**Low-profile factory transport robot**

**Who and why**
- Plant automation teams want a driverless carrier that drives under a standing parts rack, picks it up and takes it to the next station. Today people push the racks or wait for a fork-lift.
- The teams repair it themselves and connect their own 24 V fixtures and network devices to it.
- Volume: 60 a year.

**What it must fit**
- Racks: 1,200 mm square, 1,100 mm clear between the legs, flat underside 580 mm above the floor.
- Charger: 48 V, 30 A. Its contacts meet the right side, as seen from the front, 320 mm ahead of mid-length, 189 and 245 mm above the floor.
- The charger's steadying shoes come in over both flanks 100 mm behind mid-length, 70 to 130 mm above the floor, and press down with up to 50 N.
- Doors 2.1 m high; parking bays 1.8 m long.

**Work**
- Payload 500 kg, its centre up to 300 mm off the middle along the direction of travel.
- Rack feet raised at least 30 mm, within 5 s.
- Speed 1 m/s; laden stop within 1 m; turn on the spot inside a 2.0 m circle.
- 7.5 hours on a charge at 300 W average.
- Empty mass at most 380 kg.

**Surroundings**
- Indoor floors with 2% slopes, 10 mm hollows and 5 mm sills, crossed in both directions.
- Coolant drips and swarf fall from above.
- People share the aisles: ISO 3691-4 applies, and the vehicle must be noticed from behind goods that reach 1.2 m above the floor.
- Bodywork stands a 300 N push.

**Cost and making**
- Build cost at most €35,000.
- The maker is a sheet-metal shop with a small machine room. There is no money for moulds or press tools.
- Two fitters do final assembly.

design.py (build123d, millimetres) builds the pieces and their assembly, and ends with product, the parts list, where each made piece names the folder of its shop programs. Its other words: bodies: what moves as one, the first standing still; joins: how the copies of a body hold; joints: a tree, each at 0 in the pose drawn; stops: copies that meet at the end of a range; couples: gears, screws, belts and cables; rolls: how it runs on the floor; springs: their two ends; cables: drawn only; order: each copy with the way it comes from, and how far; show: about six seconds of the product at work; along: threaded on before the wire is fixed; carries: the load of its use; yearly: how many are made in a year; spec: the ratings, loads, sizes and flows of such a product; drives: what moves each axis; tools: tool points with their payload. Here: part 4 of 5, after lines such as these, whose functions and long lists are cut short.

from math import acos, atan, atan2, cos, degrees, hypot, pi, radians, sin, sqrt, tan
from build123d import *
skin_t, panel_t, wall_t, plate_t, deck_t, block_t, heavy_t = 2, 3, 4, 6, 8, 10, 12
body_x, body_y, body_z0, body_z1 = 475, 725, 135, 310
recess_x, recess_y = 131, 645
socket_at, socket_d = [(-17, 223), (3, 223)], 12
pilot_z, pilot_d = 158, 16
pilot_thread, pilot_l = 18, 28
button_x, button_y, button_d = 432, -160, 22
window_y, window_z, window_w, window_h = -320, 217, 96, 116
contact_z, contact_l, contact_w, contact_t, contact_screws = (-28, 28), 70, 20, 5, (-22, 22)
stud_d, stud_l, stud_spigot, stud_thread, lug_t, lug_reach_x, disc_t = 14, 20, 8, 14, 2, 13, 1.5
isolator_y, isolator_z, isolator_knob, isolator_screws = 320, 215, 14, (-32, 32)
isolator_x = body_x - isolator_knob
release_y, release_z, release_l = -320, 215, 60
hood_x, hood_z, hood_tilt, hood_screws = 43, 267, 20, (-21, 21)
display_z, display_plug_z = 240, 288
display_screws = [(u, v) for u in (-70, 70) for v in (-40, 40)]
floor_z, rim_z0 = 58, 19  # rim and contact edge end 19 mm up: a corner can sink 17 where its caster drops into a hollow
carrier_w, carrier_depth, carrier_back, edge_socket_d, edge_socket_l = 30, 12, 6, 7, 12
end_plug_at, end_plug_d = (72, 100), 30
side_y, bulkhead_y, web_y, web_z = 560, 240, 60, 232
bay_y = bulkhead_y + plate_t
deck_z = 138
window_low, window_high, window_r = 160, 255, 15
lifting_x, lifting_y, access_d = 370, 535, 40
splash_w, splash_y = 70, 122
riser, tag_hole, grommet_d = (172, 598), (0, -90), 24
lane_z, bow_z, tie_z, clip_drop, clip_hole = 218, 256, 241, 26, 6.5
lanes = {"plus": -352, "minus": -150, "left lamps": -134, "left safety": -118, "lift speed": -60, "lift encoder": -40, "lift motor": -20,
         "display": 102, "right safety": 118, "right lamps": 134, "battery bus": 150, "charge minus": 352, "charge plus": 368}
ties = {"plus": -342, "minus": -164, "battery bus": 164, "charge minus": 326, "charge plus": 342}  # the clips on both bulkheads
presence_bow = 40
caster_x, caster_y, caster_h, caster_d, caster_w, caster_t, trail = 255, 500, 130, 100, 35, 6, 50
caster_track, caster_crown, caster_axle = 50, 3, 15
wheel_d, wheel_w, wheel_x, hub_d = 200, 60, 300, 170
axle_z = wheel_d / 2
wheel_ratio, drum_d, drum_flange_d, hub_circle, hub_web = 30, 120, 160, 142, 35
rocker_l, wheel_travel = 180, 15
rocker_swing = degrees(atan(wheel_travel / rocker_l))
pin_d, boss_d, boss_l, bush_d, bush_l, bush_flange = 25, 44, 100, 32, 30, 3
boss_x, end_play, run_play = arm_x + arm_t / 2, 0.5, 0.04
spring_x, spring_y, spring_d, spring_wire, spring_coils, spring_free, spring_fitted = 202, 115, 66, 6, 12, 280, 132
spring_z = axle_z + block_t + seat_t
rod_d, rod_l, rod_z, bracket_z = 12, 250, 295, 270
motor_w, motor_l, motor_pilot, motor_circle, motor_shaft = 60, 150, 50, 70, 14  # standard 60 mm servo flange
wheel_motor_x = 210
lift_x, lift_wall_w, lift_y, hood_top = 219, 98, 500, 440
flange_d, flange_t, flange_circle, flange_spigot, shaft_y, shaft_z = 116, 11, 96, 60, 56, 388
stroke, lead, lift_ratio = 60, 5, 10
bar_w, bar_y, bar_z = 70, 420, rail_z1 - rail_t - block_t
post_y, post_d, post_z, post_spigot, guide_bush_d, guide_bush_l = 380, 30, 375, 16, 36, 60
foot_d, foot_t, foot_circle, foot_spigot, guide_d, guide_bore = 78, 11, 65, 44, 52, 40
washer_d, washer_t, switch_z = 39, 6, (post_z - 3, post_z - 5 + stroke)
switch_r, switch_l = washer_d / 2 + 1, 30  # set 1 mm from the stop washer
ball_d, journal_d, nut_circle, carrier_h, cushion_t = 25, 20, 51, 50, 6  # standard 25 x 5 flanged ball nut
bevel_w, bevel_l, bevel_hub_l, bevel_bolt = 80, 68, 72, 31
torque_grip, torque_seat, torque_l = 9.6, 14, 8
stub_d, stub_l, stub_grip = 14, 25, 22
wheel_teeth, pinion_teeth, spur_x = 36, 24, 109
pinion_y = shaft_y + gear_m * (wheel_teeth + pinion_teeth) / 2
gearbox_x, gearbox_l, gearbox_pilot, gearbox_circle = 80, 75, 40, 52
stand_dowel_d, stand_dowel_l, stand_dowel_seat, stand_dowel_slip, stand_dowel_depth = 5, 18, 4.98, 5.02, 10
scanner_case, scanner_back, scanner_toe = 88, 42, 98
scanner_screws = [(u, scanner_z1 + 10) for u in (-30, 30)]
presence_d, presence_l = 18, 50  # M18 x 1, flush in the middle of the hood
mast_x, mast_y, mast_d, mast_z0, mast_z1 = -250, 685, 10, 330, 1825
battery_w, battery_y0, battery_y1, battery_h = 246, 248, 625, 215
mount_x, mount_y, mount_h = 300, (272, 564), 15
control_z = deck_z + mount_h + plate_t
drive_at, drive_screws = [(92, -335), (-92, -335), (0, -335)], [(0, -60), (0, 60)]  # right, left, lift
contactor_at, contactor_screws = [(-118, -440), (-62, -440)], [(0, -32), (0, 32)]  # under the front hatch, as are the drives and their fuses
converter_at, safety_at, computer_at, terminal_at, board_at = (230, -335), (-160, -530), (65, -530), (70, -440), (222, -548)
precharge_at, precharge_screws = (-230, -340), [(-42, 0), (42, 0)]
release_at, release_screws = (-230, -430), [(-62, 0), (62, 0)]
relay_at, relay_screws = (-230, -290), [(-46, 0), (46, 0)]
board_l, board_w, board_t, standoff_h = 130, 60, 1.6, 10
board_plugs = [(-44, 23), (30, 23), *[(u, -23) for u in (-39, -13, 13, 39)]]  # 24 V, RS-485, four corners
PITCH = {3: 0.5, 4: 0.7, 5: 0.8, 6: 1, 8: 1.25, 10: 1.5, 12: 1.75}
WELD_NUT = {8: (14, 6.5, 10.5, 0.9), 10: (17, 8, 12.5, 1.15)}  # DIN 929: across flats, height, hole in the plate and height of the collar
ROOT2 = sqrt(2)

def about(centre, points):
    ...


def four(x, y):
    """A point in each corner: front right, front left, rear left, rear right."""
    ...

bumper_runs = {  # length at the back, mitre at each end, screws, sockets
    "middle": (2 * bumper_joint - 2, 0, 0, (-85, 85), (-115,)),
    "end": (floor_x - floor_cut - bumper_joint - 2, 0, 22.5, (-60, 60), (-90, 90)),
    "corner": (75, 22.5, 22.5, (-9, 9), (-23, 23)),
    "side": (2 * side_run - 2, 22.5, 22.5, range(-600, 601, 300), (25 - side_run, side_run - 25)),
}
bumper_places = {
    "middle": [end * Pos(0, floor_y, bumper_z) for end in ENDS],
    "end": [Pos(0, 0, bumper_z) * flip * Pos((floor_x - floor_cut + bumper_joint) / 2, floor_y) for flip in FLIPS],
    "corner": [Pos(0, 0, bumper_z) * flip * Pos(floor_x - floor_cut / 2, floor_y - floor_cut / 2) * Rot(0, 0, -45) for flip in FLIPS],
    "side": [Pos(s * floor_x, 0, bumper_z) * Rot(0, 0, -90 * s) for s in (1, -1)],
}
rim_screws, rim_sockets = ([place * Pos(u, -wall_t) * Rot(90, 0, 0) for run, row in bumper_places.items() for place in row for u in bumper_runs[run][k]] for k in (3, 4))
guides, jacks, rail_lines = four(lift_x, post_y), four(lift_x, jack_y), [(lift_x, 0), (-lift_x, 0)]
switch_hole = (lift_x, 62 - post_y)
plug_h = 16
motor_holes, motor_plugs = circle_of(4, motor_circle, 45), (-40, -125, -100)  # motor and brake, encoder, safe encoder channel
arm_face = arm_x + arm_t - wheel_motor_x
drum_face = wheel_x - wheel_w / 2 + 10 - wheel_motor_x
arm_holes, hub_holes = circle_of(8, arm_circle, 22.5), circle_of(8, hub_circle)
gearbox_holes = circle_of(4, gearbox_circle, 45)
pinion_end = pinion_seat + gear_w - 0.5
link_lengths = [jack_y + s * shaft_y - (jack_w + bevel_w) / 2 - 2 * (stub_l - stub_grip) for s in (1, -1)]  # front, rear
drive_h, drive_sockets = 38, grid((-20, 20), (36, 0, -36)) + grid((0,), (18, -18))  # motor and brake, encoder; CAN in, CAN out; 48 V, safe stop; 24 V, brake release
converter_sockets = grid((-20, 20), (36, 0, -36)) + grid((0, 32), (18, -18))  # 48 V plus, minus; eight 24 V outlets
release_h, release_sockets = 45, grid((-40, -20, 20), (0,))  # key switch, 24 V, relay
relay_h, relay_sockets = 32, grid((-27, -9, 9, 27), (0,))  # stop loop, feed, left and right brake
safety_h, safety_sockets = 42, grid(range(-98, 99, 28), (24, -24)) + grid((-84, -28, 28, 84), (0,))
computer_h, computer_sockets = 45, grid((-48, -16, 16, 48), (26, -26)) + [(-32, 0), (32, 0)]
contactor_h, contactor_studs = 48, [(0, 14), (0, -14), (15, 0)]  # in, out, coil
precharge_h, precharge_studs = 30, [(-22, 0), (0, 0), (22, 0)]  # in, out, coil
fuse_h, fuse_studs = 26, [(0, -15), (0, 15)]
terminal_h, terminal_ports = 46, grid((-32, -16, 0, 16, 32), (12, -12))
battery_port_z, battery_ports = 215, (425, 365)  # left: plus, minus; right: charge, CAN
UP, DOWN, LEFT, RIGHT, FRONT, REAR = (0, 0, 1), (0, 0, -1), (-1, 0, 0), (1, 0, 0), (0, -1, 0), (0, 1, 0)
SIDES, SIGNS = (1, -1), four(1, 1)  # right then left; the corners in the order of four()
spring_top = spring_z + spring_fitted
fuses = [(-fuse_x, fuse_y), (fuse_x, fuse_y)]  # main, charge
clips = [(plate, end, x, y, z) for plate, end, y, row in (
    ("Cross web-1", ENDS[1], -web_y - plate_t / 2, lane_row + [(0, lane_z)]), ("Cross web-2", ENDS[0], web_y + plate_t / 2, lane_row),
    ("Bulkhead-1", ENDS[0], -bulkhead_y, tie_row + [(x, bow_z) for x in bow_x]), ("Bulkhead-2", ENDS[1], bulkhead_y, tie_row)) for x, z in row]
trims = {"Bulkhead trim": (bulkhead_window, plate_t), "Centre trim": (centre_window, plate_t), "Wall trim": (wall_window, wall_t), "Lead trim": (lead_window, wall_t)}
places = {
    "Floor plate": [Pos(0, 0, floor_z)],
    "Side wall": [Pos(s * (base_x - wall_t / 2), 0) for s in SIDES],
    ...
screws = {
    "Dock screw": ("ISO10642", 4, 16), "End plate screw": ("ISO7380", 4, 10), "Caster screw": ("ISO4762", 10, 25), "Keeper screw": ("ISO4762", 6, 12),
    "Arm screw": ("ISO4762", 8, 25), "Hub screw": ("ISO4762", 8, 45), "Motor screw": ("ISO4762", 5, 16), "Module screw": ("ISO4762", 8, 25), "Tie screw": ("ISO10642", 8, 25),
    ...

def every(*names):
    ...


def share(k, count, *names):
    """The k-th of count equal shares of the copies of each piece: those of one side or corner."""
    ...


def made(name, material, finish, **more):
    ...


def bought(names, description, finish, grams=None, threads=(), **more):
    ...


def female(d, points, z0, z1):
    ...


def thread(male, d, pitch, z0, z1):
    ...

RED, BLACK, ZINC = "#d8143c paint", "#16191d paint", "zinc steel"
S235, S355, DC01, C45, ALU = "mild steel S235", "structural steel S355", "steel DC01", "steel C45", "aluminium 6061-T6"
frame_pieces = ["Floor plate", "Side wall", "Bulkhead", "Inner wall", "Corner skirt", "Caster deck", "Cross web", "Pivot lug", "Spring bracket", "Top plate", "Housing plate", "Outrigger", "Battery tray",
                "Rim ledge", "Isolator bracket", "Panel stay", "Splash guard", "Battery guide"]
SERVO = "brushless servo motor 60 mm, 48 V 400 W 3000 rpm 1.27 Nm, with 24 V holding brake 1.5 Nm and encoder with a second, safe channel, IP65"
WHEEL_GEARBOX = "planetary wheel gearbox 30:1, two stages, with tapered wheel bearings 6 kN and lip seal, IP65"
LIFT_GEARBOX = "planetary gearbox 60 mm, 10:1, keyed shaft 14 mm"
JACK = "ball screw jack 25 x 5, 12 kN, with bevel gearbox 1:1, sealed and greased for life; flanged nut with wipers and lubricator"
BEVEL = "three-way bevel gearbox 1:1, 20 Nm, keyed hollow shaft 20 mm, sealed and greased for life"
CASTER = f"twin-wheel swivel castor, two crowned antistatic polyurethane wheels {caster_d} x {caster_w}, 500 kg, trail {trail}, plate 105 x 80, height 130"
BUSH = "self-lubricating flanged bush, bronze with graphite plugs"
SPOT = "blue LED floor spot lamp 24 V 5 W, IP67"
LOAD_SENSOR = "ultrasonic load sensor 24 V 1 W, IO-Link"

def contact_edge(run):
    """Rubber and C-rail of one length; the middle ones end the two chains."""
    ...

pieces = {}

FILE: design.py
for entry in [
    *[made(name, S235, BLACK) for name in frame_pieces + ["End plate", "Front recess", "Rear recess", "Recess rib", "Scanner bracket"]],
    *[contact_edge(run) for run in bumper_runs],
    *[made(name, DC01, RED) for name in ("Lamp housing", "Plain housing", "Mast housing", "Right panel", "Left panel", "Motor hood")],
    *[made(name, S235, RED) for name in ("Lift wall", "Wall foot", "Hood bridge", "Rail", "Rail guard", "Guard strip")],
    made("Rail bar", S355, RED),
    *[made(name, DC01, BLACK) for name in ("Stop bracket", "Name plate")],
    *[made(name, S355, ZINC) for name in ("Rocker arm", "Pivot boss", "Spring shelf", "Lower seat", "Upper seat")],
    *[made(name, S235, ZINC) for name in ("Keeper plate", "Droop stop")],
    *[made(name, C45, "blackened steel") for name in ("Pivot pin", "Guide post", "Cross shaft", "Stop washer", "Post washer", "Pinion washer")],
    *[made(name, "case-hardening steel 16MnCr5", "blackened steel") for name in ("Spur wheel", "Pinion")],
    bought("Pivot bush", f"{BUSH}, {pin_d} x {bush_d} x {bush_l + bush_flange}", "bronze", material="phosphor bronze"),
    bought("Guide bush", f"{BUSH}, {post_d} x {guide_bush_d} x {guide_bush_l + wall_t}", "bronze", material="phosphor bronze"),
    *[made(name, ALU, "aluminium") for name in ("Module plate", "Seam bar", "Front cover", "Rear cover", "Guide housing", "Nut carrier", "Bearing stand", "Gearbox stand", "Control plate")],
    *[made(name, ALU, "black anodised aluminium") for name in ("Wheel hub", "Bearing flange", "Mast socket", "Mast cap")],
    *[made(name, "rubber NBR", "#8f979c rubber") for name in ("Rail pad", "Nose pad")],
    *[made(name, "PA12", "dark grey plastic") for name in ("Gear guard", "Spot wedge")],
    *[made(name, "copper", "nickel") for name in ("Charging contact", "Contact stud")],
    made("Dock pad", "acetal (POM)", "black plastic"), made("Contact block", "phenolic laminate", "black plastic"),
    made("Wall cover", "aluminium 5052-H32", RED), made("Nut cushion", "rubber NBR", "black rubber"),
    made("Hatch rim", "aluminium 5052-H32", "aluminium"), made("Cover gasket", "foam", "black foam"), made("Ledge apron", "PP", "#16191d plastic"),
    *[made(name, "FR4", "green") for name in ("Signal board", "LED board")],
    made("Rail nose", ALU, RED), made("Battery strap", "galvanised steel DX51D", ZINC), made("Strap pad", "foam", "black foam"),
    made("Spring", "spring steel", "blackened steel"), made("Buffer", "rubber NR", "black rubber"), made("Tyre", "TPU", "#d9601e plastic"),
    made("Light lens", "acrylic", "#6dffb0 plastic"), made("Flag", "fabric", "#c4dc50 fabric"),
    {name: {"bought": f"{kind} M{d}x{length}", "finish": ZINC if name in ("Name plate screw", "Recess screw", "Nose screw", "Deck screw", "Seam screw", "Tie screw", "Rim screw", "Lug screw") else "blackened steel"}
     for name, (kind, d, length) in screws.items()},
    bought("Spring rod", f"ROD M12x{rod_l}", ZINC), bought("Jam nut, Preload nut", "ISO4032 M12", ZINC), bought("Preload lock nut, Droop lock nut", "ISO4035 M12", ZINC),
    bought("Contact nut", "ISO4032 M5", "brass"), bought("Module dowel", "ISO2338 8x16", "steel"), bought("Stand dowel", f"ISO2338 {stand_dowel_d}x{stand_dowel_l}", "steel"),
    bought("Caster nut, Lifting nut", "hexagon weld nut DIN 929 M10, unplated", BLACK, 9, thread(False, 10, PITCH[10], 0, WELD_NUT[10][1]), material=S235),
    bought("Module nut", "hexagon weld nut DIN 929 M8, unplated", BLACK, 5, thread(False, 8, PITCH[8], 0, WELD_NUT[8][1]), material=S235),
    bought("Wall nut", "CLINCH M6", ZINC), bought("Stop bracket nut", "CLINCH M4", ZINC),
    *[bought(name, f"rubber grommet, hole 24, bore 18, plate {t}", "black rubber", 3, material="rubber EPDM")
      for name, t in (("Floor grommet", wall_t), ("Deck grommet", deck_t), ("Module grommet", block_t))],
    bought("Cable clip", "push-in cable clip with tie, hole 6.5, plate 6", "black plastic", 1, material="PA6"),
    *[bought(name, f"rubber edge protection strip, U-section for plate {t}, length {2 * (u1 - u0 + v1 - v0) - (8 - 2 * pi) * window_r:.0f}", "black rubber", material="rubber EPDM")
      for name, ((u0, u1, v0, v1), t) in trims.items()],
    *[bought(name, f"rubber blanking plug, hole {d}", "black rubber", material="rubber EPDM") for name, d in (("Blanking plug", access_d), ("End plug", end_plug_d))],
    bought("Torque bush", f"rubber bush {torque_grip} x {torque_seat} x {torque_l}", "black rubber", material="rubber NBR"),
    bought("Recess washer", "large washer ISO 7093 4.3 x 12 x 1", ZINC, 1), bought("Lug washer", "conical spring washer DIN 6796 for M6, drawn flat", ZINC, 1.4),
    bought("Cable lug", "tinned copper tube lug, 90 degrees, 6 mm2, for M6", "tin", material="copper"),
    bought("Carrier screw", "shoulder screw ISO 7379, 8 x 16, M6", "blackened steel", 13, thread(True, 6, PITCH[6], -block_t - cushion_t, -block_t - cushion_t - 11)),
    bought("Mast", f"pultruded glass-fibre flag rod {mast_d} x {mast_z1 - mast_z0}", "black plastic", 225),
    bought("Key", "parallel key DIN 6885 A 6 x 6 x 25", "steel", 7), bought("Shaft outer ring, Shaft inner ring", "BEARING 6204", "steel"),
    bought("Motor", SERVO, "black paint", 1450), bought("Rotor", SERVO, "steel", 450),
    bought("Wheel gearbox", WHEEL_GEARBOX, "dark grey paint", 2600, female(5, motor_holes, 0, 12) + female(8, arm_holes, arm_face, arm_face + 12)),
    bought("Wheel sun", WHEEL_GEARBOX, "steel", 200), bought("Wheel drum", WHEEL_GEARBOX, "black paint", 2400, female(8, hub_holes, drum_face, drum_face - 12)),
    bought("Lift gearbox", LIFT_GEARBOX, "dark grey paint", 700, female(5, motor_holes, 0, 12) + female(5, gearbox_holes, gearbox_l, gearbox_l - 13)),
    bought("Lift sun", LIFT_GEARBOX, "steel", 100), bought("Lift output", LIFT_GEARBOX, "steel", 180, female(5, [(0, 0)], pinion_end, pinion_end - 12)),
    bought("Jack case", JACK, "dark grey paint", 1500), bought("Jack input", JACK, "steel", 75), bought("Ball screw", JACK, "steel", 900),
    bought("Ball nut", JACK, "steel", 390),
    bought("Bevel case", BEVEL, "dark grey paint", 1100, [t for s in SIDES for t in female(6, four(bevel_bolt, bevel_bolt), s * bevel_l / 2, s * (bevel_l / 2 - 12))]),
    bought("Bevel hub", BEVEL, "steel", 300), bought("Bevel output", BEVEL, "steel", 80),
    *[bought(name, f"connecting shaft with two clamp-hub jaw couplings, bore {stub_d}, 12 Nm, length {length:.0f}", "aluminium", grams)
      for name, length, grams in zip(("Front link", "Rear link"), link_lengths, (260, 200))],
    bought("Caster plate", CASTER, ZINC, 1050), bought("Caster fork", CASTER, ZINC, 660), bought("Caster wheel", CASTER, "#d9601e plastic", 520),
    bought("Battery", "lithium iron phosphate battery pack 48 V 60 Ah with BMS protection, thermistors and switched charge port", "#2b4a78 paint", 28000),
    bought("Main fuse", "bolt-in fuse 63 A 80 V in covered holder", "black plastic", 120), bought("Charge fuse", "bolt-in fuse 40 A 80 V in covered holder", "black plastic", 120),
    bought("Precharge", "precharge relay 48 V with fused 22 ohm resistor, coil 24 V", "aluminium", 110),
    bought("Release unit", "brake release unit 24 V 2 A with its own 1.2 Ah lead cell, charger and fuse", "grey plastic", 1100),
    bought("Release relay", "safety relay 24 V, two channels, two force-guided paths of 6 A, with feedback contact", "yellow plastic", 150),
    bought("Isolator", "battery isolator switch 48 V 100 A", "red plastic", 260, female(5, [(u, 0) for u in isolator_screws], 0, -10)),
    bought("Contactor", "DC contactor 48 V 100 A, coil 24 V, with mirror contact", "black plastic", 350),
    bought("Servo drive", "servo drive 48 V 15 A, 30 A peak, with CAN, 24 V logic supply, safe stop 1, safe torque off, and safe brake output with release input", "dark grey paint", 480),
    bought("Converter", "DC-DC converter 48 V to 24 V 10 A with input fuse and current-limited outlets", "aluminium", 600), bought("Safety controller", "safety controller 24 V 5 W with safe speed monitor for three encoders, a relay output, two analogue inputs and Ethernet", "yellow plastic", 850),
    bought("Computer", "fanless vehicle computer 24 V 15 W with WLAN, CAN, Ethernet, a biased, terminated RS-485 port, three IO-Link ports and a powered panel port", "dark grey paint", 900),
    bought("DIN rail", "top-hat rail 35 x 7.5 x 130", ZINC, 45), bought("Terminal block", "rail-mounted two-pole distribution block 48 V 80 A with three 25 A fuses and clamp foot", "grey plastic", 190),
    bought("Junction box", "M12 junction box, 6 ports of 8 poles and a trunk port of 17, 24 V", "black plastic", 130),
    bought("Scanner", "safety laser scanner 270 degrees, 80 high, 24 V 4 W", "#1b2a30 plastic", 800,
           [{"male": False, "d": 5, "pitch": 0.8, "from": [u, scanner_back, z], "to": [u, scanner_back - 10, z]} for u, z in scanner_screws]),
    bought("Track sensor", "magnetic track sensor 24 V 1 W, analogue output", "black plastic", 250), bought("Tag reader", "RFID tag reader 24 V 1 W, IO-Link", "black plastic", 170),
    bought("Limit switch", "inductive proximity switch M8 x 1, 24 V, 2 mm range, with lock nut", "nickel", 18, thread(True, 8, 1, 0, guide_d / 2 - switch_r)),
    bought("Spot lamp", SPOT, "black paint", 260), bought("Spot glass", SPOT, "#3c8cff plastic", 15),
    bought("Stop button", "emergency stop button 22 mm, 40 mm head, 24 V, three NC contacts, 8-pole M12 plug", "#e8452e plastic", 60, thread(True, 22, 1, 0, -20)),
    bought("Reset button", "illuminated reset push button 22 mm, 24 V, M12 plug", "#f0703c plastic", 35, thread(True, 22, 1, 0, -20)),
    bought("Release button", "hold-to-run key switch 22 mm, spring return, key out at off only, 24 V 3 A, two NO contacts, M12 plug", "nickel", 60, thread(True, 22, 1, 0, -20)),
    bought("Service socket", "M12 panel socket 24 V with lead", "nickel", 14, thread(True, socket_d, 1, 0, -16)),
    bought("Socket nut", "panel ring nut M12 x 1", "nickel", 1.3, thread(False, socket_d, 1, 0, 3)),
    bought("Antenna", "flat WLAN antenna, 22 mm stud", "#c4c8c4 plastic", 45, thread(True, 22, 1, 0, -16)),
    bought("Stop button nut, Deck nut", "panel ring nut M22 x 1", "black plastic", 4, thread(False, 22, 1, 0, 6)),
    bought("Ready lamp", "flat LED signal lamp 16 mm, green, 24 V 0.3 W, with rear lead", "#28f0a0 plastic", 8, thread(True, pilot_d, 1, 0, -pilot_thread)),
    bought("Fault lamp", "flat LED signal lamp 16 mm, red, 24 V 0.3 W, with rear lead", "#70101c plastic", 8, thread(True, pilot_d, 1, 0, -pilot_thread)),
    bought("Lamp nut", "panel ring nut M16 x 1", "black plastic", 2, thread(False, 16, 1, 0, 4)),
    bought("Connector", "rectangular industrial connector 24 V with hood and gland", "#d4d8d4 paint", 220, female(4, [(0, v) for v in hood_screws], 0, 10)),
    bought("Display", "7 inch touch display 24 V 6 W with beeper", "black plastic", 520, female(4, display_screws, 0, 10)),
    bought("Load sensor", LOAD_SENSOR, "black plastic", 80), bought("Sensor face", LOAD_SENSOR, "#3c96dc plastic", 6),
    bought("Presence sensor", "ultrasonic distance sensor M18 x 1, 24 V 1 W, 30 to 400 mm, IO-Link, IP67, with lock nut and M12 plug", "nickel", 45, thread(True, presence_d, 1, 0, -skin_t - plate_t)),
    bought("Splitter", "M12 Ethernet and sensor splitter 24 V, with two spare 24 V ports under caps", "#1c2628 plastic", 130),
    bought("Rubber mount", "anti-vibration mount 20 x 15, M6 stud and M6 socket", "black rubber", 16, thread(True, 6, 1, 0, -8) + female(6, [(0, 0)], mount_h, mount_h - 7)),
    bought("Standoff", "hexagon spacer M3 x 10, male and female", "brass", 2, thread(True, 3, 0.5, 0, -5) + female(3, [(0, 0)], standoff_h, standoff_h - 7)),
]:
    pieces.update(entry)

for name in ("Spring bracket", "Droop stop"):
    pieces[name]["threads"] = female(rod_d, [(0, 0)], 0, heavy_t)
pieces["Hood bridge"]["threads"] = thread(False, presence_d, 1, -plate_t, 0)

# ---- Bodies, joints and gearing
HANDS, CORNERS = ("right", "left"), ("front right", "front left", "rear left", "rear right")
bodies, joints, stops, couples, springs = {"frame": ["Floor plate-1"]}, [], [], [], []


def joint(name, kind, parent, members, point, axis, **more):
    bodies[name] = members
    joints.append({"name": name, "type": kind, "on": parent, "moves": name, "at": list(point), "axis": list(axis), **more})


for k, (hand, s) in enumerate(zip(HANDS, SIDES)):
    n, rocker = k + 1, f"{hand} rocker"
    joint(rocker, "hinge", "frame", share(k, 2, "Rocker arm", "Pivot boss", "Pivot bush", "Spring shelf", "Lower seat", "Wheel gearbox", "Arm screw") + share(k, 3, "Motor", "Motor screw"),
          (s * boss_x, -rocker_l, axle_z), RIGHT, range=[-rocker_swing, rocker_swing])
    joint(f"{hand} wheel", "hinge", rocker, share(k, 2, "Wheel drum", "Wheel hub", "Tyre", "Hub screw"), (s * wheel_x, 0, axle_z), RIGHT)
    joint(f"{hand} rotor", "hinge", rocker, [f"Rotor-{n}", f"Wheel sun-{n}"], (s * wheel_motor_x, 0, axle_z), RIGHT)
    couples.append({"follows": f"{hand} rotor", "drive": f"{hand} wheel", "ratio": -wheel_ratio, "between": [f"Wheel sun-{n}", f"Wheel drum-{n}"], "unit": True})
    stops += [{"joint": rocker, "at": rocker_swing, "between": [f"Lower seat-{n}", f"Buffer-{n}"]}, {"joint": rocker, "at": -rocker_swing, "between": [f"Spring shelf-{n}", f"Droop stop-{n}"]}]
    springs.append({"copy": f"Spring-{n}", "from": [rocker, [s * spring_x, spring_y, spring_z]], "to": ["frame", [s * spring_x, spring_y, spring_top]]})
for k, (corner, (x, y)) in enumerate(zip(CORNERS, four(caster_x, caster_y))):
    joint(f"{corner} swivel", "hinge", "frame", [f"Caster fork-{k + 1}"], (x, y, caster_h - 13), UP)
    for i, (hand, s) in enumerate(zip(HANDS, SIDES)):
        joint(f"{corner} caster {hand}", "hinge", f"{corner} swivel", [f"Caster wheel-{2 * k + i + 1}"], (x + s * caster_track / 2, y + trail, caster_d / 2), RIGHT)
end_of, side_of, side_corners = (1, 1, 2, 2), (1, 2, 2, 1), [(0, 3), (1, 2)]  # of each corner; the corners of each side
for k, (name, s) in enumerate(zip(("lift", "left rail"), SIDES)):
    n = k + 1
    carried = [copy for i in side_corners[k] for copy in share(i, 4, "Guide post", "Stop washer", "Stop screw", "Post washer", "Post screw", "Ball nut", "Nut carrier", "Nut screw", "Nut cushion", "Carrier screw")]
    joint(name, "slide", "frame", share(k, 2, "Rail", "Rail bar", "Rail guard", "Guard strip", "Rail pad", "Nose screw", "Rail nose", "Nose pad") + carried, (s * lift_x, 0, bar_z), UP, range=[0, stroke])
    stops += [{"joint": name, "at": 0, "between": [f"Rail bar-{n}", f"Guide bush-{n}"]}, {"joint": name, "at": stroke, "between": [f"Stop washer-{n}", f"Guide housing-{n}"]}]
link_copies = every("Front link", "Rear link")
for n, corner, (x, y), link in zip(range(1, 5), CORNERS, jacks, link_copies):
    joint(f"{corner} screw", "hinge", "frame", [f"Ball screw-{n}"], (x, y, shaft_z), UP)
    joint(f"{corner} link", "hinge", "frame", [link, f"Jack input-{n}", f"Bevel output-{n}"], (x, y, shaft_z), REAR)
joint("cross shaft", "hinge", "frame", every("Cross shaft", "Bevel hub", "Spur wheel", "Wheel set screw", "Shaft inner ring", "Key"), (0, shaft_y, shaft_z), RIGHT)
joint("lift pinion", "hinge", "frame", every("Lift output", "Pinion", "Pinion washer", "Pinion screw"), (spur_x, pinion_y, shaft_z), RIGHT)
joint("lift rotor", "hinge", "frame", ["Rotor-3", "Lift sun-1"], (0, pinion_y, shaft_z), RIGHT)
# Motor 3000 rpm, gearbox 10:1, spur gears 24:36, two bevel stages 1:1, lead 5: 16.7 mm/s.
# The motor drives the rails; the chain is written backward from the right rail, as that is the controller's axis, and each rail is coupled to the front one of its two nuts
couples += [
    {"follows": "front right screw", "drive": "lift", "ratio": -360 / lead, "between": ["Ball screw-1", "Ball nut-1"], "unit": True},
    {"follows": "front right link", "drive": "front right screw", "ratio": -1, "between": ["Jack input-1", "Ball screw-1"], "unit": True},
    {"follows": "cross shaft", "drive": "front right link", "ratio": -1, "between": ["Bevel hub-1", "Bevel output-1"], "unit": True},
]
for n, corner, (_, sense), side in list(zip(range(1, 5), CORNERS, SIGNS, side_of))[1:]:
    couples += [{"follows": f"{corner} link", "drive": "cross shaft", "ratio": sense, "between": [f"Bevel output-{n}", f"Bevel hub-{side}"], "unit": True},
                {"follows": f"{corner} screw", "drive": f"{corner} link", "ratio": sense, "between": [f"Ball screw-{n}", f"Jack input-{n}"], "unit": True}]
couples += [
    {"follows": "left rail", "drive": "front left screw", "ratio": -lead / 360, "between": ["Ball nut-2", "Ball screw-2"], "unit": True},
    {"follows": "lift pinion", "drive": "cross shaft", "ratio": -wheel_teeth / pinion_teeth, "between": ["Pinion-1", "Spur wheel-1"]},
    {"follows": "lift rotor", "drive": "lift pinion", "ratio": lift_ratio, "between": ["Lift sun-1", "Lift output-1"], "unit": True},
]

# ---- Joins; the welds are MAG fillets, but plug welds in the battery tray and projection welds at the nuts
joins = [[copy, "Floor plate-1", "weld"] for copy in every("Side wall", "Bulkhead", "Inner wall", "Corner skirt", "Battery tray")]
joins += [[copy, "Top plate-1", "weld"] for copy in every("Side wall", "Bulkhead", "Cross web", "Battery guide", "Module nut", "Lifting nut")]
joins += [[copy, wall, "weld"] for copy in every("Bulkhead", "Cross web") for wall in every("Side wall")]
joins += [[copy, "Bulkhead-1", "weld"] for copy in every("Pivot lug")]
joins += [[copy, web, "weld"] for copy in every("Splash guard") for web in every("Cross web")]
joins += [[copy, f"Side wall-{side_of[k % 4]}", "weld"] for k, copy in enumerate(every("Panel stay"))]
joins += [[copy, other, "weld"] for copy in every("Spring bracket") for other in ("Bulkhead-2", "Cross web-2")]
for n, end, side in zip(range(1, 5), end_of, side_of):
    joins += [[f"Caster deck-{n}", other, "weld"] for other in (f"Inner wall-{n}", f"Side wall-{side}", f"Bulkhead-{end}", f"Corner skirt-{n}")]
    joins += [[copy, f"Caster deck-{n}", "weld"] for copy in share(n - 1, 4, "Caster nut")] + [[copy, f"Stop bracket-{n}", "press"] for copy in share(n - 1, 4, "Stop bracket nut")]
    joins += [[f"Rail guard-{n}", f"Rail-{(n + 1) // 2}", "weld"], [f"Strap pad-{n}", f"Battery strap-{(n + 1) // 2}", "glue"], [f"Housing plate-{n}", "Top plate-1", "weld"]]
    joins += [[f"Housing plate-{n}", f"Inner wall-{n}", "weld"], [f"Outrigger-{n}", f"Side wall-{side}", "weld"], [f"Inner wall-{n}", "Top plate-1", "weld"]]
    joins += [[f"Wall foot-{n}", f"Lift wall-{(n + 1) // 2}", "weld"], [f"Pivot bush-{n}", f"Pivot boss-{(n + 1) // 2}", "press"], [f"Guide bush-{n}", f"Guide housing-{n}", "press"]]
    joins += [[f"Guard strip-{n}", f"Rail-{(n + 1) // 2}", "weld"], [f"Recess rib-{n}", ("Front recess-1", "Rear recess-1")[end - 1], "weld"]]
    joins += [[link_copies[n - 1], f"{shaft}-{n}", "clamp"] for shaft in ("Jack input", "Bevel output")]
    joins += [[f"Nose pad-{n}", f"Rail nose-{n}", "glue"], [f"Light lens-{n}", ("Lamp housing-1", "Plain housing-1", "Mast housing-1", "Plain housing-2")[n - 1], "glue"]]
for n in (1, 2):
    joins += [[f"Pivot boss-{n}", f"Rocker arm-{n}", "weld"], [f"Spring shelf-{n}", f"Rocker arm-{n}", "weld"], [f"Lower seat-{n}", f"Spring shelf-{n}", "weld"]]
    joins += [[f"Buffer-{n}", f"Upper seat-{n}", "glue"], [f"Rail pad-{n}", f"Rail-{n}", "glue"], [f"Blanking plug-{n}", f"Side wall-{n}", "press"]]
    joins += [[f"Tyre-{n}", f"Wheel hub-{n}", "glue"]]  # bonded with polyurethane adhesive over its whole bore
    joins += [[copy, f"Lift wall-{n}", "press"] for copy in share(n - 1, 2, "Wall nut")] + [[f"Rim ledge-{n}", f"Side wall-{n}", "weld"]]
    joins += [["Hood bridge-1", f"Lift wall-{n}", "weld"], [f"Rail bar-{n}", f"Rail-{n}", "weld"], [f"Module dowel-{n}", "Module plate-1", "press"]]
    joins += [[f"Shaft inner ring-{n}", "Cross shaft-1", "press"]] + [[copy, f"Bearing stand-{n}", "press"] for copy in share(n - 1, 2, "Torque bush")]
    joins += [[f"{name}-{n}", "Module plate-1", "glue"] for name in ("Seam bar", "Hatch rim")]  # polyurethane sealant
    joins += [[f"Cover gasket-{n}", ("Front cover-1", "Rear cover-1")[n - 1], "glue"], [f"End plug-{n}", f"End plate-{n}", "press"]]
    joins += [[f"Contact stud-{n}", f"Charging contact-{n}", "solder"]]  # silver brazed
joins += [["Isolator bracket-1", "Side wall-2", "weld"]] + [[copy, "Module plate-1", "press"] for copy in every("Stand dowel")]
joins += [[copy, plate, "snap"] for copy, (plate, *_) in zip(every("Cable clip"), clips)]
joins += [["Terminal block-1", "DIN rail-1", "clamp"], ["Flag-1", "Mast-1", "glue"], ["Mast cap-1", "Mast-1", "glue"]]


# ---- Order of assembly
def put(what, way=UP, travel=300):
    return [{"put": [what] if isinstance(what, str) else what, "from": list(way), "travel": travel}]


def each(what, way=UP, travel=300):
    return [step for copy in what for step in put(copy, way, travel)]


def axis_of(copy, axis=UP):
    name, _, number = copy.rpartition("-")
    place = places[name][int(number) - 1]
    return tuple(round(v, 4) + 0 for v in (place * Pos(axis)).position - place.position)


def along(what, travel=None, axis=UP):
    """Puts copies in along their own axes; those that point the same way share a step."""
    ways = {}
    for copy in what:
        ways.setdefault(axis_of(copy, axis), []).append(copy)
    return [step for way, some in ways.items() for step in put(some, way, travel or screws[what[0].rpartition("-")[0]][2] + 5)]


def drive(*names, part=(0, 1)):
    return [step for name in names for step in along(share(*part, name))]


def group(name, steps, way=UP, travel=300):
    return [{"group": name, "steps": steps}, *put("@" + name, way, travel)]


def wheel_drive(k):
    """The spring goes in held short by a spring compressor, which comes off once the droop stop is on."""
    n, out, inward = k + 1, (SIDES[k], 0, 0), (-SIDES[k], 0, 0)
    rod = (put(f"Spring rod-{n}") + each([f"Preload lock nut-{n}", f"Preload nut-{n}", f"Upper seat-{n}", f"Buffer-{n}"], DOWN, 240))
    unit_steps = (put(f"Rocker arm-{n}") + put(f"Pivot boss-{n}", out, 80) + put(f"Spring shelf-{n}", inward, 40) + put(f"Lower seat-{n}", UP, 30) + along(share(k, 2, "Pivot bush"), 40)
                  + put(share(k, 2, "Wheel gearbox", "Wheel sun", "Wheel drum"), out, 70) + drive("Arm screw", part=(k, 2)) + put(share(k, 3, "Motor", "Rotor"), inward, 50)
                  + drive("Motor screw", part=(k, 3)) + group(f"{HANDS[k]} tyre", put(f"Wheel hub-{n}") + put(f"Tyre-{n}", out, 70), out, 70) + drive("Hub screw", part=(k, 2)))
    return (group(f"{HANDS[k]} spring rod", rod, DOWN) + put(f"Jam nut-{n}", UP, 40) + put(f"Spring-{n}", DOWN, 260) + group(f"{HANDS[k]} drive", unit_steps, DOWN, 220)
            + put(f"Pivot pin-{n}", inward, 135) + put(f"Keeper plate-{n}", UP, 20) + drive("Keeper screw", part=(k, 2))
            + each([f"Droop stop-{n}", f"Droop lock nut-{n}"], DOWN, 50))


def corner_housing(k, shell):
    n, out, diagonal = k + 1, (0, SIGNS[k][1], 0), (*(round(s / ROOT2, 4) for s in SIGNS[k]), 0)
    lamp = f"{'Fault' if k % 2 else 'Ready'} lamp-{k // 2 + 1}"
    button = put(f"Stop bracket-{n}") + put(share(k, 4, "Stop bracket nut"), DOWN, 5) + along([f"Stop button-{n}"], 60) + along([f"Stop button nut-{n}"], 60)
    steps = (put(shell) + group(f"{CORNERS[k]} stop", button, axis_of(f"Stop button nut-{n}"), 110) + drive("Stop bracket screw", part=(k, 4)) + put(f"Light lens-{n}", diagonal, 120)
             + put(f"LED board-{n}", DOWN, 110) + drive("LED screw", part=(k, 4)) + along([lamp], 35) + along([f"Lamp nut-{n}"], 35))
    steps = group(f"{CORNERS[k]} housing", steps, out)
    if k % 2:
        steps += put(f"Name plate-{k // 2 + 1}", out, 20) + drive("Name plate screw", part=(k // 2, 2))
    return steps + drive("Housing screw", "Housing side screw", part=(k, 4))


frame_steps = (put("Floor plate-1") + each(every("Battery tray", "Bulkhead", "Side wall", "Inner wall", "Corner skirt"))
               + [step for k in range(4) for step in group(f"deck {k + 1}", put(f"Caster deck-{k + 1}") + put(share(k, 4, "Caster nut"), UP, 20))]
               + put(every("Pivot lug")) + put(every("Cross web")) + put(every("Spring bracket")) + put(every("Splash guard"), DOWN, 200)
               + group("top", put("Top plate-1") + put(every("Module nut", "Lifting nut", "Battery guide"), DOWN, 30))
               + put(every("Housing plate")) + put(every("Outrigger")) + along(every("Panel stay"), 30, RIGHT) + put("Isolator bracket-1", LEFT, 30) + put(every("Rim ledge"), UP, 30))
frame_steps += put(every("Floor grommet", "Deck grommet"), UP, 15) + along(every("Blanking plug"), 10)
frame_steps += along(every(*trims), 15)
frame_steps += [{"put": [copy], "path": [[0, 75 * axis_of(copy, DOWN)[1], 0], [-x / 10, 0, 0], [0, 0, 120]]} for copy, (_, _, x, _, _) in zip(every("Cable clip"), clips)]
control_steps = (put("Control plate-1") + put(every("Servo drive", "Converter", "Contactor", "Precharge", "Release unit", "Release relay", "Safety controller", "Computer"), UP, 80) + drive("Unit screw")
                 + group("terminals", put("DIN rail-1") + put("Terminal block-1", LEFT, 120), UP, 80) + drive("Rail screw") + put(every("Standoff"), UP, 20) + put("Signal board-1", UP, 60) + drive("Board screw"))
lift_steps = put("Module plate-1") + put(every("Module dowel"), DOWN, 30) + put(every("Stand dowel"), UP, 30)
lift_steps += put(every("Seam bar"), DOWN, 20) + drive("Seam bar screw") + put(every("Hatch rim"), UP, 20)
for n in range(1, 5):
    lift_steps += group(f"guide {n}", put(f"Guide housing-{n}") + put(f"Guide bush-{n}", UP, 110) + put(f"Guide post-{n}", UP, 180) + put(f"Stop washer-{n}", DOWN, 80)
                        + put(f"Stop screw-{n}", DOWN, 90), UP, 40)
shaft_steps = put("Cross shaft-1") + put("Key-2", REAR, 15) + put("Spur wheel-1", RIGHT, 190) + drive("Wheel set screw") + put(["Key-1", "Key-3"], REAR, 15)
for k, out in enumerate((RIGHT, LEFT)):
    shaft_steps += put(share(k, 2, "Bevel case", "Bevel hub") + [f"Bevel output-{i + 1}" for i in side_corners[k]], out, 100)
lift_steps += group("lift drive", put("Gearbox stand-1") + put(every("Lift gearbox", "Lift sun", "Lift output"), LEFT, 60) + drive("Gearbox screw") + put(["Motor-3", "Rotor-3"], LEFT, 50)
                    + drive("Motor screw", part=(2, 3)) + each(["Pinion-1", "Pinion washer-1"], RIGHT, 40) + drive("Pinion screw"), UP, 130) + drive("Stand screw", part=(2, 3))
lift_steps += [{"group": "cross shaft", "steps": shaft_steps}, {"put": ["@cross shaft"], "path": [[0, -20, 0], [0, 0, 220]]}]
lift_steps += [{"put": [copy], "path": [[0, 0, stand_dowel_depth], [60 * s, 0, 0]]} for copy, s in zip(every("Bearing stand"), SIDES)]  # over the shaft's end, and down onto the dowels
lift_steps += along(every("Stand screw")[:4]) + drive("Torque screw") + along(every("Torque bush"), 20)
lift_steps += put("Gear guard-1", UP, 130) + drive("Guard screw")
for k, out in enumerate((RIGHT, LEFT)):  # each bearing is pressed on by its inner ring, and the flange slides over it
    lift_steps += put(share(k, 2, "Shaft outer ring", "Shaft inner ring"), out, 40) + put(f"Bearing flange-{k + 1}", out, 40) + drive("Flange screw", part=(k, 2))
lift_steps += along(link_copies, 30)
for k, (_, sy) in enumerate(SIGNS):  # each jack slides into its coupling, which is clamped with the nut set to a gauge
    nut_steps = put(f"Nut carrier-{k + 1}") + put(f"Ball nut-{k + 1}", DOWN, 20) + drive("Nut screw", part=(k, 4))  # on its transfer sleeve, from which it is then run onto the screw
    jack_steps = put(share(k, 4, "Jack case", "Jack input", "Ball screw")) + group(f"nut {k + 1}", nut_steps, UP, 130) + put(f"Nut cushion-{k + 1}", UP, 20)
    lift_steps += [{"group": f"jack {k + 1}", "steps": jack_steps}, {"put": [f"@jack {k + 1}"], "path": [[0, stub_l * sy, 0], [0, 0, 260]]}]
lift_steps += drive("Foot screw") + put(every("Module grommet"), UP, 15) + along(every("Limit switch"), 20)
walls = [put(f"Lift wall-{k + 1}") + along(share(k, 2, "Wall nut"), 5) + put(share(k, 2, "Wall foot"), DOWN, 30) for k in range(2)]
lift_steps += group("walls", walls[0] + put("Hood bridge-1", LEFT, 30) + group("left wall", walls[1], LEFT, 30), UP, 260) + drive("Wall screw", "Plug screw")
lift_steps += [{"put": ["Presence sensor-1"], "path": [[0, 0, -15], [0, -60, 0], [0, 0, 220]]}]
lift_steps += put("Wall cover-1", RIGHT, 40) + put("Wall cover-2", LEFT, 40) + drive("Cover screw")
for k, n in enumerate((1, 2)):
    lift_steps += group(f"rail {n}", put(f"Rail-{n}") + put(f"Rail bar-{n}", DOWN, 80) + put(share(k, 2, "Rail guard"), DOWN, 80) + put(share(k, 2, "Guard strip"), DOWN, 20)
                        + along(share(k, 2, "Rail nose"), 40) + drive("Nose screw", part=(k, 2)) + along(share(k, 2, "Nose pad"), 20) + put(f"Rail pad-{n}", UP, 20), UP, 80)
lift_steps += put(every("Post washer"), UP, 20) + drive("Post screw") + put(every("Carrier screw"), UP, 35)

edges = [(f"{run.capitalize()} bumper-{k + 1}", f"{run.capitalize()} carrier-{k + 1}") for run, row in bumper_places.items() for k in range(len(row))]
order = frame_steps + [step for edge in edges for step in put(list(edge), axis_of(edge[0], REAR), 60)] + drive("Rim screw")
order += [step for k in range(4) for step in put(share(k, 4, "Caster plate", "Caster fork", "Caster wheel"), DOWN, 150)] + drive("Caster screw")
order += put(every("Track sensor", "Tag reader"), DOWN, 60) + drive("Floor sensor screw") + wheel_drive(0) + wheel_drive(1)
order += put(every("Ledge apron"), UP, 15) + drive("Apron screw") + put(every("Dock pad"), UP, 30) + drive("Dock screw")
for k in range(2):
    order += along(share(2 * k, 4, "Spot wedge"), 20) + put(share(k, 2, "Spot lamp", "Spot glass"), axis_of(f"Spot lamp-{k + 1}", DOWN), 40)
    order += [{"put": what, "path": [[0, 140 * SIDES[k], 0], [0, 0, 150]]} for what in (share(2 * k + 1, 4, "Spot wedge"), share(k, 2, "Spot screw"))]
    order += group(f"scanner {k + 1}", put(f"Scanner-{k + 1}") + along([f"Scanner bracket-{k + 1}"], 30, REAR) + drive("Scanner screw", part=(k, 2)), axis_of(f"Scanner-{k + 1}", FRONT), 150)
order += drive("Scanner foot screw") + [{"put": share(k, 2, "Junction box"), "path": [[0, 0, 20], [0, -100 * s, 0], [0, 0, 200]]} for k, s in enumerate((-1, 1))]
order += put(every("Junction screw"), UP, 200)
order += [{"put": [copy], "path": [[0, 0, 20], [30 * s, 0, 0], [0, 0, 250]]} for copy, s in zip(every("Main fuse", "Charge fuse"), SIDES)] + drive("Fuse screw")
order += [{"put": ["Isolator-1"], "path": [[130, 0, 0], [0, 0, 200]]}] + drive("Isolator screw")
order += put("Battery-1", REAR, 500) + [step for k in range(2) for step in group(f"strap {k + 1}", put(f"Battery strap-{k + 1}") + put(share(k, 2, "Strap pad"), DOWN, 20), UP, 200)]
order += drive("Strap screw")
order += put(every("Rubber mount"), UP, 200) + group("control gear", control_steps, UP, 200) + drive("Mount screw")
order += put("End plate-1", FRONT, 80) + put("End plate-2", REAR, 80) + along(every("End plug"), 10)
order += [{"put": share(k, 2, "End plate screw"), "path": [[0, 0, 90], [0, -150 * s, 0]]} for k, s in enumerate(SIDES)]
fittings = [put(every("Service socket"), FRONT, 100) + put(every("Socket nut"), REAR, 20), put("Display-1", REAR, 100) + drive("Display screw")]
for k, (name, out) in enumerate((("Front recess", FRONT), ("Rear recess", REAR))):
    order += group(name.lower(), put(f"{name}-1") + put(share(k, 2, "Recess rib"), out, 80) + fittings[k], out, 120) + put(share(k, 2, "Recess washer"), out, 50) + drive("Recess screw", part=(k, 2))
order += put(every("Connector"), FRONT, 100) + drive("Connector screw")
for k, shell in enumerate(("Lamp housing-1", "Plain housing-1", "Mast housing-1", "Plain housing-2")):
    order += corner_housing(k, shell)
charger = put("Contact block-1") + [step for n in (1, 2) for step in group(f"contact {n}", put(f"Charging contact-{n}") + put(f"Contact stud-{n}", LEFT, 10), RIGHT, 30)]
charger += drive("Contact screw") + put(every("Contact nut"), LEFT, 20) + put(every("Cable lug"), LEFT, 20) + put(every("Lug washer"), LEFT, 20) + drive("Lug screw")
order += group("right panel", put("Right panel-1") + group("charging block", charger, LEFT, 100) + drive("Block screw") + put("Antenna-1", UP, 60) + put("Deck nut-1", DOWN, 60), RIGHT, 120)
order += group("left panel", put("Left panel-1") + put("Reset button-1", UP, 60) + put("Deck nut-2", DOWN, 60) + put("Release button-1", LEFT, 60) + put("Deck nut-3", RIGHT, 60), LEFT, 120)
order += drive("Panel screw") + put("Mast socket-1", UP, 30) + [{"put": ["Socket screw-1"], "path": [[0, 0, -195], [0, 120, 0]]}]
order += group("lift module", lift_steps, UP, 100) + drive("Module screw", "Tie screw")
deck_fittings = [put(every("Load sensor", "Sensor face"), UP, 30) + put("Splitter-1", UP, 30) + drive("Sensor screw"), []]
for k, name in enumerate(("Front cover", "Rear cover")):  # each goes in sideways under the rails
    order += [{"group": name.lower(), "steps": put(f"{name}-1") + put(f"Cover gasket-{k + 1}", DOWN, 10) + deck_fittings[k]}, {"put": ["@" + name.lower()], "path": [[0, 0, 30], [900, 0, 0]]}]
order += drive("Deck screw", "Seam screw")
order += [{"put": [f"Motor hood-{k + 1}"], "path": [[0, 0, 45], [0, 650 * s, 0]]} for k, s in enumerate((-1, 1))] + drive("Hood screw")  # last, as for service
order += group("mast", put("Mast-1") + put("Flag-1", UP, 400) + put("Mast cap-1", UP, 30), UP, 70) + drive("Mast set screw")


# ---- Cables
def lead_through(d, colour, *corners, moving=("frame", 0)):
    """A cable along straight runs, bent at each corner to a radius of six diameters, or less where the runs are short; its first points may ride on a moving body."""
    points = [Vector(corner) for corner in corners]
    runs = [b - a for a, b in zip(points, points[1:])]
    need = [0, *(tan(radians(a.get_angle(b)) / 2) for a, b in zip(runs, runs[1:])), 0]
    room = [0.98 * run.length / max(a + b, 1e-6) for run, a, b in zip(runs, need, need[1:])]
    stations = [(points[0], runs[0])]
    for k in range(1, len(points) - 1):
        back = need[k] * min(room[k - 1], room[k], 6 * d)
        stations += [(points[k] - runs[k - 1].normalized() * back, runs[k - 1]), (points[k] + runs[k].normalized() * back, runs[k])]
    stations.append((points[-1], runs[-1]))
    stations = [s for k, s in enumerate(stations) if k in (0, len(stations) - 1) or min((s[0] - other[0]).length for other in (stations[k - 1], stations[-1])) > 3]
    return {"d": d, "finish": f"{colour} rubber",
            "through": [[moving[0] if k < moving[1] else "frame", [round(v, 1) for v in at], [round(v, 3) for v in way.normalized()]] for k, (at, way) in enumerate(stations)]}


def tips(centre, sockets, height, z=control_z):
    return [(u, v, z + height + plug_h) for u, v in about(centre, sockets)]


def drop(tip, z):
    """The last two corners of a cable that comes down from height z into a plug."""
    return (*tip[:2], z), tip


def hop(d, colour, a, b, z):
    return lead_through(d, colour, *drop(a, z)[::-1], *drop(b, z))


def lane(name):
    """The straight run from rear to front through the clips of both cross webs."""
    return [(lanes[name], y, lane_z) for y in (100, -100)]


def tied(name):
    """The same run, and through the clips of both bulkheads too."""
    rear = [(ties[name], bay_y + 25, tie_z), (ties[name], bulkhead_y - 30, tie_z), (lanes[name], splash_y + 25, lane_z)]
    return rear + [(x, -y, z) for x, y, z in rear[::-1]]


def bow(tip):
    """Through the clip on the front bulkhead, and down into a drive."""
    return (tip[0], -205, bow_z), *drop(tip, bow_z)


def bow_on(x, tip):
    """Through the clip on the front bulkhead, and on over the drives."""
    return (x, -205, bow_z), (x, -290, bow_z), *drop(tip, bow_z + 8)


drive_tips = [tips(centre, drive_sockets, drive_h) for centre in drive_at]
contactor_tips = [tips(centre, contactor_studs, contactor_h) for centre in contactor_at]
converter_tips, terminal_tips = tips(converter_at, converter_sockets, drive_h), tips(terminal_at, terminal_ports, terminal_h)
safety_tips, computer_tips = tips(safety_at, safety_sockets, safety_h), tips(computer_at, computer_sockets, computer_h)

precharge_tips, release_tips, relay_tips = tips(precharge_at, precharge_studs, precharge_h), tips(release_at, release_sockets, release_h), tips(relay_at, relay_sockets, relay_h)
main_fuse_tips, charge_fuse_tips = (tips(centre, fuse_studs, fuse_h, deck_z) for centre in fuses)
board_tips = [(u, v, control_z + standoff_h + board_t) for u, v in about(board_at, board_plugs)]
battery_side, isolator_back, contact_back = battery_w / 2 + 6, 60 - isolator_x, body_x - skin_t - stud_l - lug_t - 16
contact_y, connector_backs = window_y + lug_reach_x, [(s * hood_x, 12 - recess_y, hood_z) for s in SIDES]

# Supply rails
#   48 V, 63 A: battery > main fuse > isolator > contactor 1 > contactor 2 > distribution block, in 10 mm2; then a 25 A fuse and 2 x 4 mm2 to each servo drive (15 A, 30 A peak).
#   The precharge relay bridges contactor 2 until the drives' capacitors are full.
#   48 V, 30 A charge: side contacts > 40 A fuse > the battery's charge port, which is dead until a charger answers.
#   24 V, 10 A: converter, fed in 10 mm2 from behind the isolator and so ahead of the contactors > safety controller, computer, signal board, right fixture connector,
#   brake release unit, and the logic, encoder and brake of each drive, which stay alive through a stop.
#   The safety controller feeds the scanners and track sensors; the computer feeds the display, tag reader, presence sensor and load sensor.
# Loads and inputs
#   Each motor with its brake: its own servo drive, by one orange cable; each encoder: the same drive, by one green cable; its safe channel: the safety controller, by a yellow one.
#   By these speeds the safety controller switches the scanners' fields and trips on overspeed. At sides and corners the edge leads the body by only 7 mm, so the fields over all that these sweep
#   are never cut back. Only the strip ahead of a straight end is, to dock, and then only in a straight run of 0.15 m/s at most: 3 mm to switch, 8 in 50 ms and 14 to stop, of the 39 that the edge gives.
#   Stop buttons, scanners, bumper edges and track sensors: corner junction box > safety trunk > safety controller, as do the limit switches and the reset button.
#   A safety trunk has 17 cores of 0.14 mm2 and 17-pole plugs: six for the stop button, and eight for a scanner (supply, two safe outputs, two pairs that choose its field)
#   or six for a bumper chain and a track sensor, whose analogue signal the safety controller passes to the computer by Ethernet.
#   A stop is of category 1: the drives brake on a watched ramp of 0.8 m/s2 and return the energy to the battery. Laden that is 337 N a tyre, which takes 187 N off its load through the rocker:
#   it grips down to a friction of 0.29 on a flat floor, and 0.35 in a hollow of 15 mm.
#   At standstill, or at once if the ramp is left, the safety controller drops safe torque off, the brakes and both contactors; so the brakes only hold.
#   Brake release: the release unit's own cell > key switch, held by hand > both paths of the release relay > release input of each wheel drive. Let go, the key drops the brakes.
#   The relay's coils lie in a stop loop on that cell, so that it works on a dead vehicle too: the third contacts of all four stop buttons, brought in by two cores of each safety trunk
#   and set in series on the safety controller's terminals, and that controller's break contact. While the controller is alive it holds this contact open unless the vehicle has come to rest
#   with the torque off, and opens it again on a bumper trip or above 0.3 m/s. So the key does nothing while the vehicle drives, and any stop button drops the brakes.
#   LED boards, signal lamps and blue spots: RS-485 from the computer > signal board > lamp trunk > corner junction box.
#   Drives and battery: CAN from the computer. Antenna and display: computer. Tag reader and presence sensor: its IO-Link ports. Load sensor: splitter > left fixture connector > the third of these.
#   Users' 24 V fixtures: the splitter's two spare ports > right fixture connector > converter.
#   Service sockets in the front recess: safety controller (hand pendant) and computer.
# Within the end bays the cables are tied into looms; those ties, and the lugs on the studs of bought units, are left off
cables = [
    lead_through(7, "red", (-battery_side, battery_ports[0], battery_port_z), (-230, battery_ports[0], battery_port_z), (-280, main_fuse_tips[1][1], battery_port_z), *drop(main_fuse_tips[1], battery_port_z)),
    lead_through(7, "red", *drop(main_fuse_tips[0], isolator_z)[::-1], (main_fuse_tips[0][0], isolator_y + 14, isolator_z), (isolator_back, isolator_y + 14, isolator_z)),
    lead_through(7, "red", (isolator_back, isolator_y - 14, isolator_z), (ties["plus"], isolator_y - 14, isolator_z), *tied("plus"), *drop(contactor_tips[0][0], 258)),
    hop(7, "red", contactor_tips[0][1], contactor_tips[1][0], 256),
    hop(7, "red", contactor_tips[1][1], terminal_tips[4], 256),
    hop(4, "red", contactor_tips[1][0], precharge_tips[0], 268),
    hop(4, "red", precharge_tips[1], terminal_tips[0], 250),
    lead_through(7, "black", (-battery_side, battery_ports[1], battery_port_z), (-176, battery_ports[1], battery_port_z), *tied("minus"), (-165, -400, 262), *drop(terminal_tips[9], 262)),
    hop(7, "red", contactor_tips[0][0], converter_tips[0], 288),
    hop(7, "black", terminal_tips[8], converter_tips[1], 284),
    *[hop(8, "orange", terminal_tips[k], drive_tips[i][4], z) for k, i, z in ((1, 0, 276), (3, 1, 254), (2, 2, 266))],
    *[hop(5, "grey", converter_tips[k], tip, z) for k, tip, z in ((2, safety_tips[7], 270), (3, computer_tips[3], 250), (4, board_tips[0], 240), (9, release_tips[1], 292))],
    *[hop(4, "grey", converter_tips[6 + k], sockets[6], 240 + 6 * k) for k, sockets in enumerate(drive_tips)],
    *[hop(4, "blue", a, b, z) for a, b, z in zip(relay_tips, (safety_tips[10], release_tips[2], drive_tips[1][7], drive_tips[0][7]), (282, 236, 232, 286))],
    lead_through(4, "blue", (release_l - body_x, release_y, release_z), (-360, release_y, release_z), (-320, -380, 246), *drop(release_tips[0], 246)),
    *[lead_through(4, colour, (u, 16 - recess_y, z), (u, -600, z), (u, -570, 252), *drop(tip, 252)) for (u, z), colour, tip in zip(socket_at, ("yellow", "green"), (safety_tips[19], computer_tips[8]))],
    *[hop(4, "yellow", safety_tips[k], tip, z) for k, tip, z in ((0, contactor_tips[0][2], 276), (1, contactor_tips[1][2], 282), (3, precharge_tips[2], 238),
                                                                  (4, drive_tips[1][5], 238), (5, drive_tips[2][5], 244), (6, drive_tips[0][5], 258))],
    *[hop(4, "purple", a, b, z) for a, b, z in ((computer_tips[2], drive_tips[1][2], 246), (drive_tips[1][3], drive_tips[2][2], 234), (drive_tips[2][3], drive_tips[0][2], 234))],
    lead_through(4, "purple", (battery_side, battery_ports[1], battery_port_z), (176, battery_ports[1], battery_port_z), *tied("battery bus"),
                 (150, drive_tips[0][3][1], 240), *drop(drive_tips[0][3], 240)),
    hop(5, "green", safety_tips[15], computer_tips[4], 244),
    hop(4, "purple", computer_tips[7], board_tips[1], 244),
    lead_through(6, "black", (contact_back, contact_y, window_z + contact_z[0]), (ties["charge minus"], contact_y, window_z + contact_z[0]),
                 *tied("charge minus")[::-1], (200, battery_ports[0] - 12, 208), (battery_side, battery_ports[0] - 5, battery_port_z - 4)),
    lead_through(6, "red", (contact_back, contact_y, window_z + contact_z[1]), (ties["charge plus"], contact_y, window_z + contact_z[1]),
                 *tied("charge plus")[::-1], *drop(charge_fuse_tips[0], lane_z)),
    lead_through(6, "red", *drop(charge_fuse_tips[1], battery_port_z + 4)[::-1], (280, charge_fuse_tips[1][1], battery_port_z + 4), (230, battery_ports[0] + 4, battery_port_z + 4),
                 (battery_side, battery_ports[0] + 4, battery_port_z + 4)),
    lead_through(4, "grey", (0, -46 - plug_h, floor_z - wall_t - 18), (*tag_hole, floor_z - wall_t - 18), (*tag_hole, 190), (0, -256, 190), (0, -256, 250), *drop(computer_tips[0], 250)),
    lead_through(4, "black", (button_x, button_y, body_z1 - 42), (button_x, button_y, 205), (300, button_y, 205), (190, -290, 236), *drop(computer_tips[1], 262)),
    lead_through(4, "yellow", (-button_x, button_y, body_z1 - 42), (-button_x, button_y, 205), (-305, button_y, 205), (-305, -290, 220), (-305, -440, 250), *drop(safety_tips[8], 250)),
    lead_through(5, "green", (0, recess_y - 8, display_plug_z), (0, 290, display_plug_z), (40, 270, display_plug_z), (200, 270, display_plug_z), (200, 270, 238), (180, 200, 238),
                 (lanes["display"], 160, 238), *lane("display"), (92, -200, 230), (92, -260, 236), *drop(computer_tips[5], 262)),
    lead_through(4, "grey", (0, 0, hood_top - presence_l - plug_h), (0, 0, lane_z), (0, -100, lane_z), (presence_bow, -160, lane_z), *bow_on(presence_bow, computer_tips[9])),
    lead_through(5, "grey", connector_backs[0], (hood_x, -590, hood_z), *drop(converter_tips[5], hood_z)),
    lead_through(5, "green", connector_backs[1], (-hood_x, -590, hood_z), *drop(computer_tips[6], hood_z)),
]
for k, s in enumerate(SIDES):  # wheel motors: a slack bow over the rocker's pivot
    ways = [bow(tip) for tip in drive_tips[k][:2]] + [bow_on(drive_at[k][0], safety_tips[(18, 16)[k]])]
    for (d, colour, top), reach, way in zip(((8, "orange", 184), (6, "green", 200), (5, "yellow", 192)), motor_plugs, ways):
        x = s * (wheel_motor_x + reach)
        cables.append(lead_through(d, colour, (x, 0, axle_z + motor_w / 2 + plug_h), (x, 0, top), (0.8 * x, -70, top), (way[0][0], -130, top - 40), *way, moving=(f"{HANDS[k]} rocker", 2)))
ways = [bow(tip) for tip in drive_tips[2][:2]] + [bow_on(drive_at[2][0], safety_tips[17])]
for (d, colour, name), reach, way in zip(((8, "orange", "lift motor"), (6, "green", "lift encoder"), (5, "yellow", "lift speed")), motor_plugs, ways):
    x = gearbox_x - gearbox_l + reach
    cables.append(lead_through(d, colour, (x, pinion_y + motor_w / 2 + plug_h, shaft_z), (x, 200, shaft_z), (x, 200, lane_z), *lane(name), *[(way[0][0], -160, lane_z)] * (d < 8), *way))
for k, z in enumerate(switch_z):
    x, y = switch_hole
    cables.append(lead_through(3, "yellow", (x, switch_r + switch_l - post_y, z), (x, y - 2 + 6 * k, z), (x, y - 2 + 6 * k, 282 - 5 * k), *drop(safety_tips[(2, 14)[k]], 282 - 5 * k)))


def edge_lead(socket, length):
    """Straight in from a socket of the bumper."""
    return [(socket * Pos(0, 0, edge_socket_l - wall_t + run)).position for run in (0, length)]


# The bumper is two chains of six lengths, linked behind the rim. One is fed at the front left and one at the rear right; each ends in the resistor of a middle length.
clockwise = sorted(rim_sockets, key=lambda socket: atan2(-socket.position.X, -socket.position.Y) % (2 * pi))
edge_chains = [clockwise[:len(clockwise) // 2], clockwise[len(clockwise) // 2:]]
for chain in edge_chains:
    cables += [lead_through(3, "yellow", *edge_lead(a, 18), *edge_lead(b, 18)[::-1]) for a, b in zip(chain[1::2], chain[2::2])]
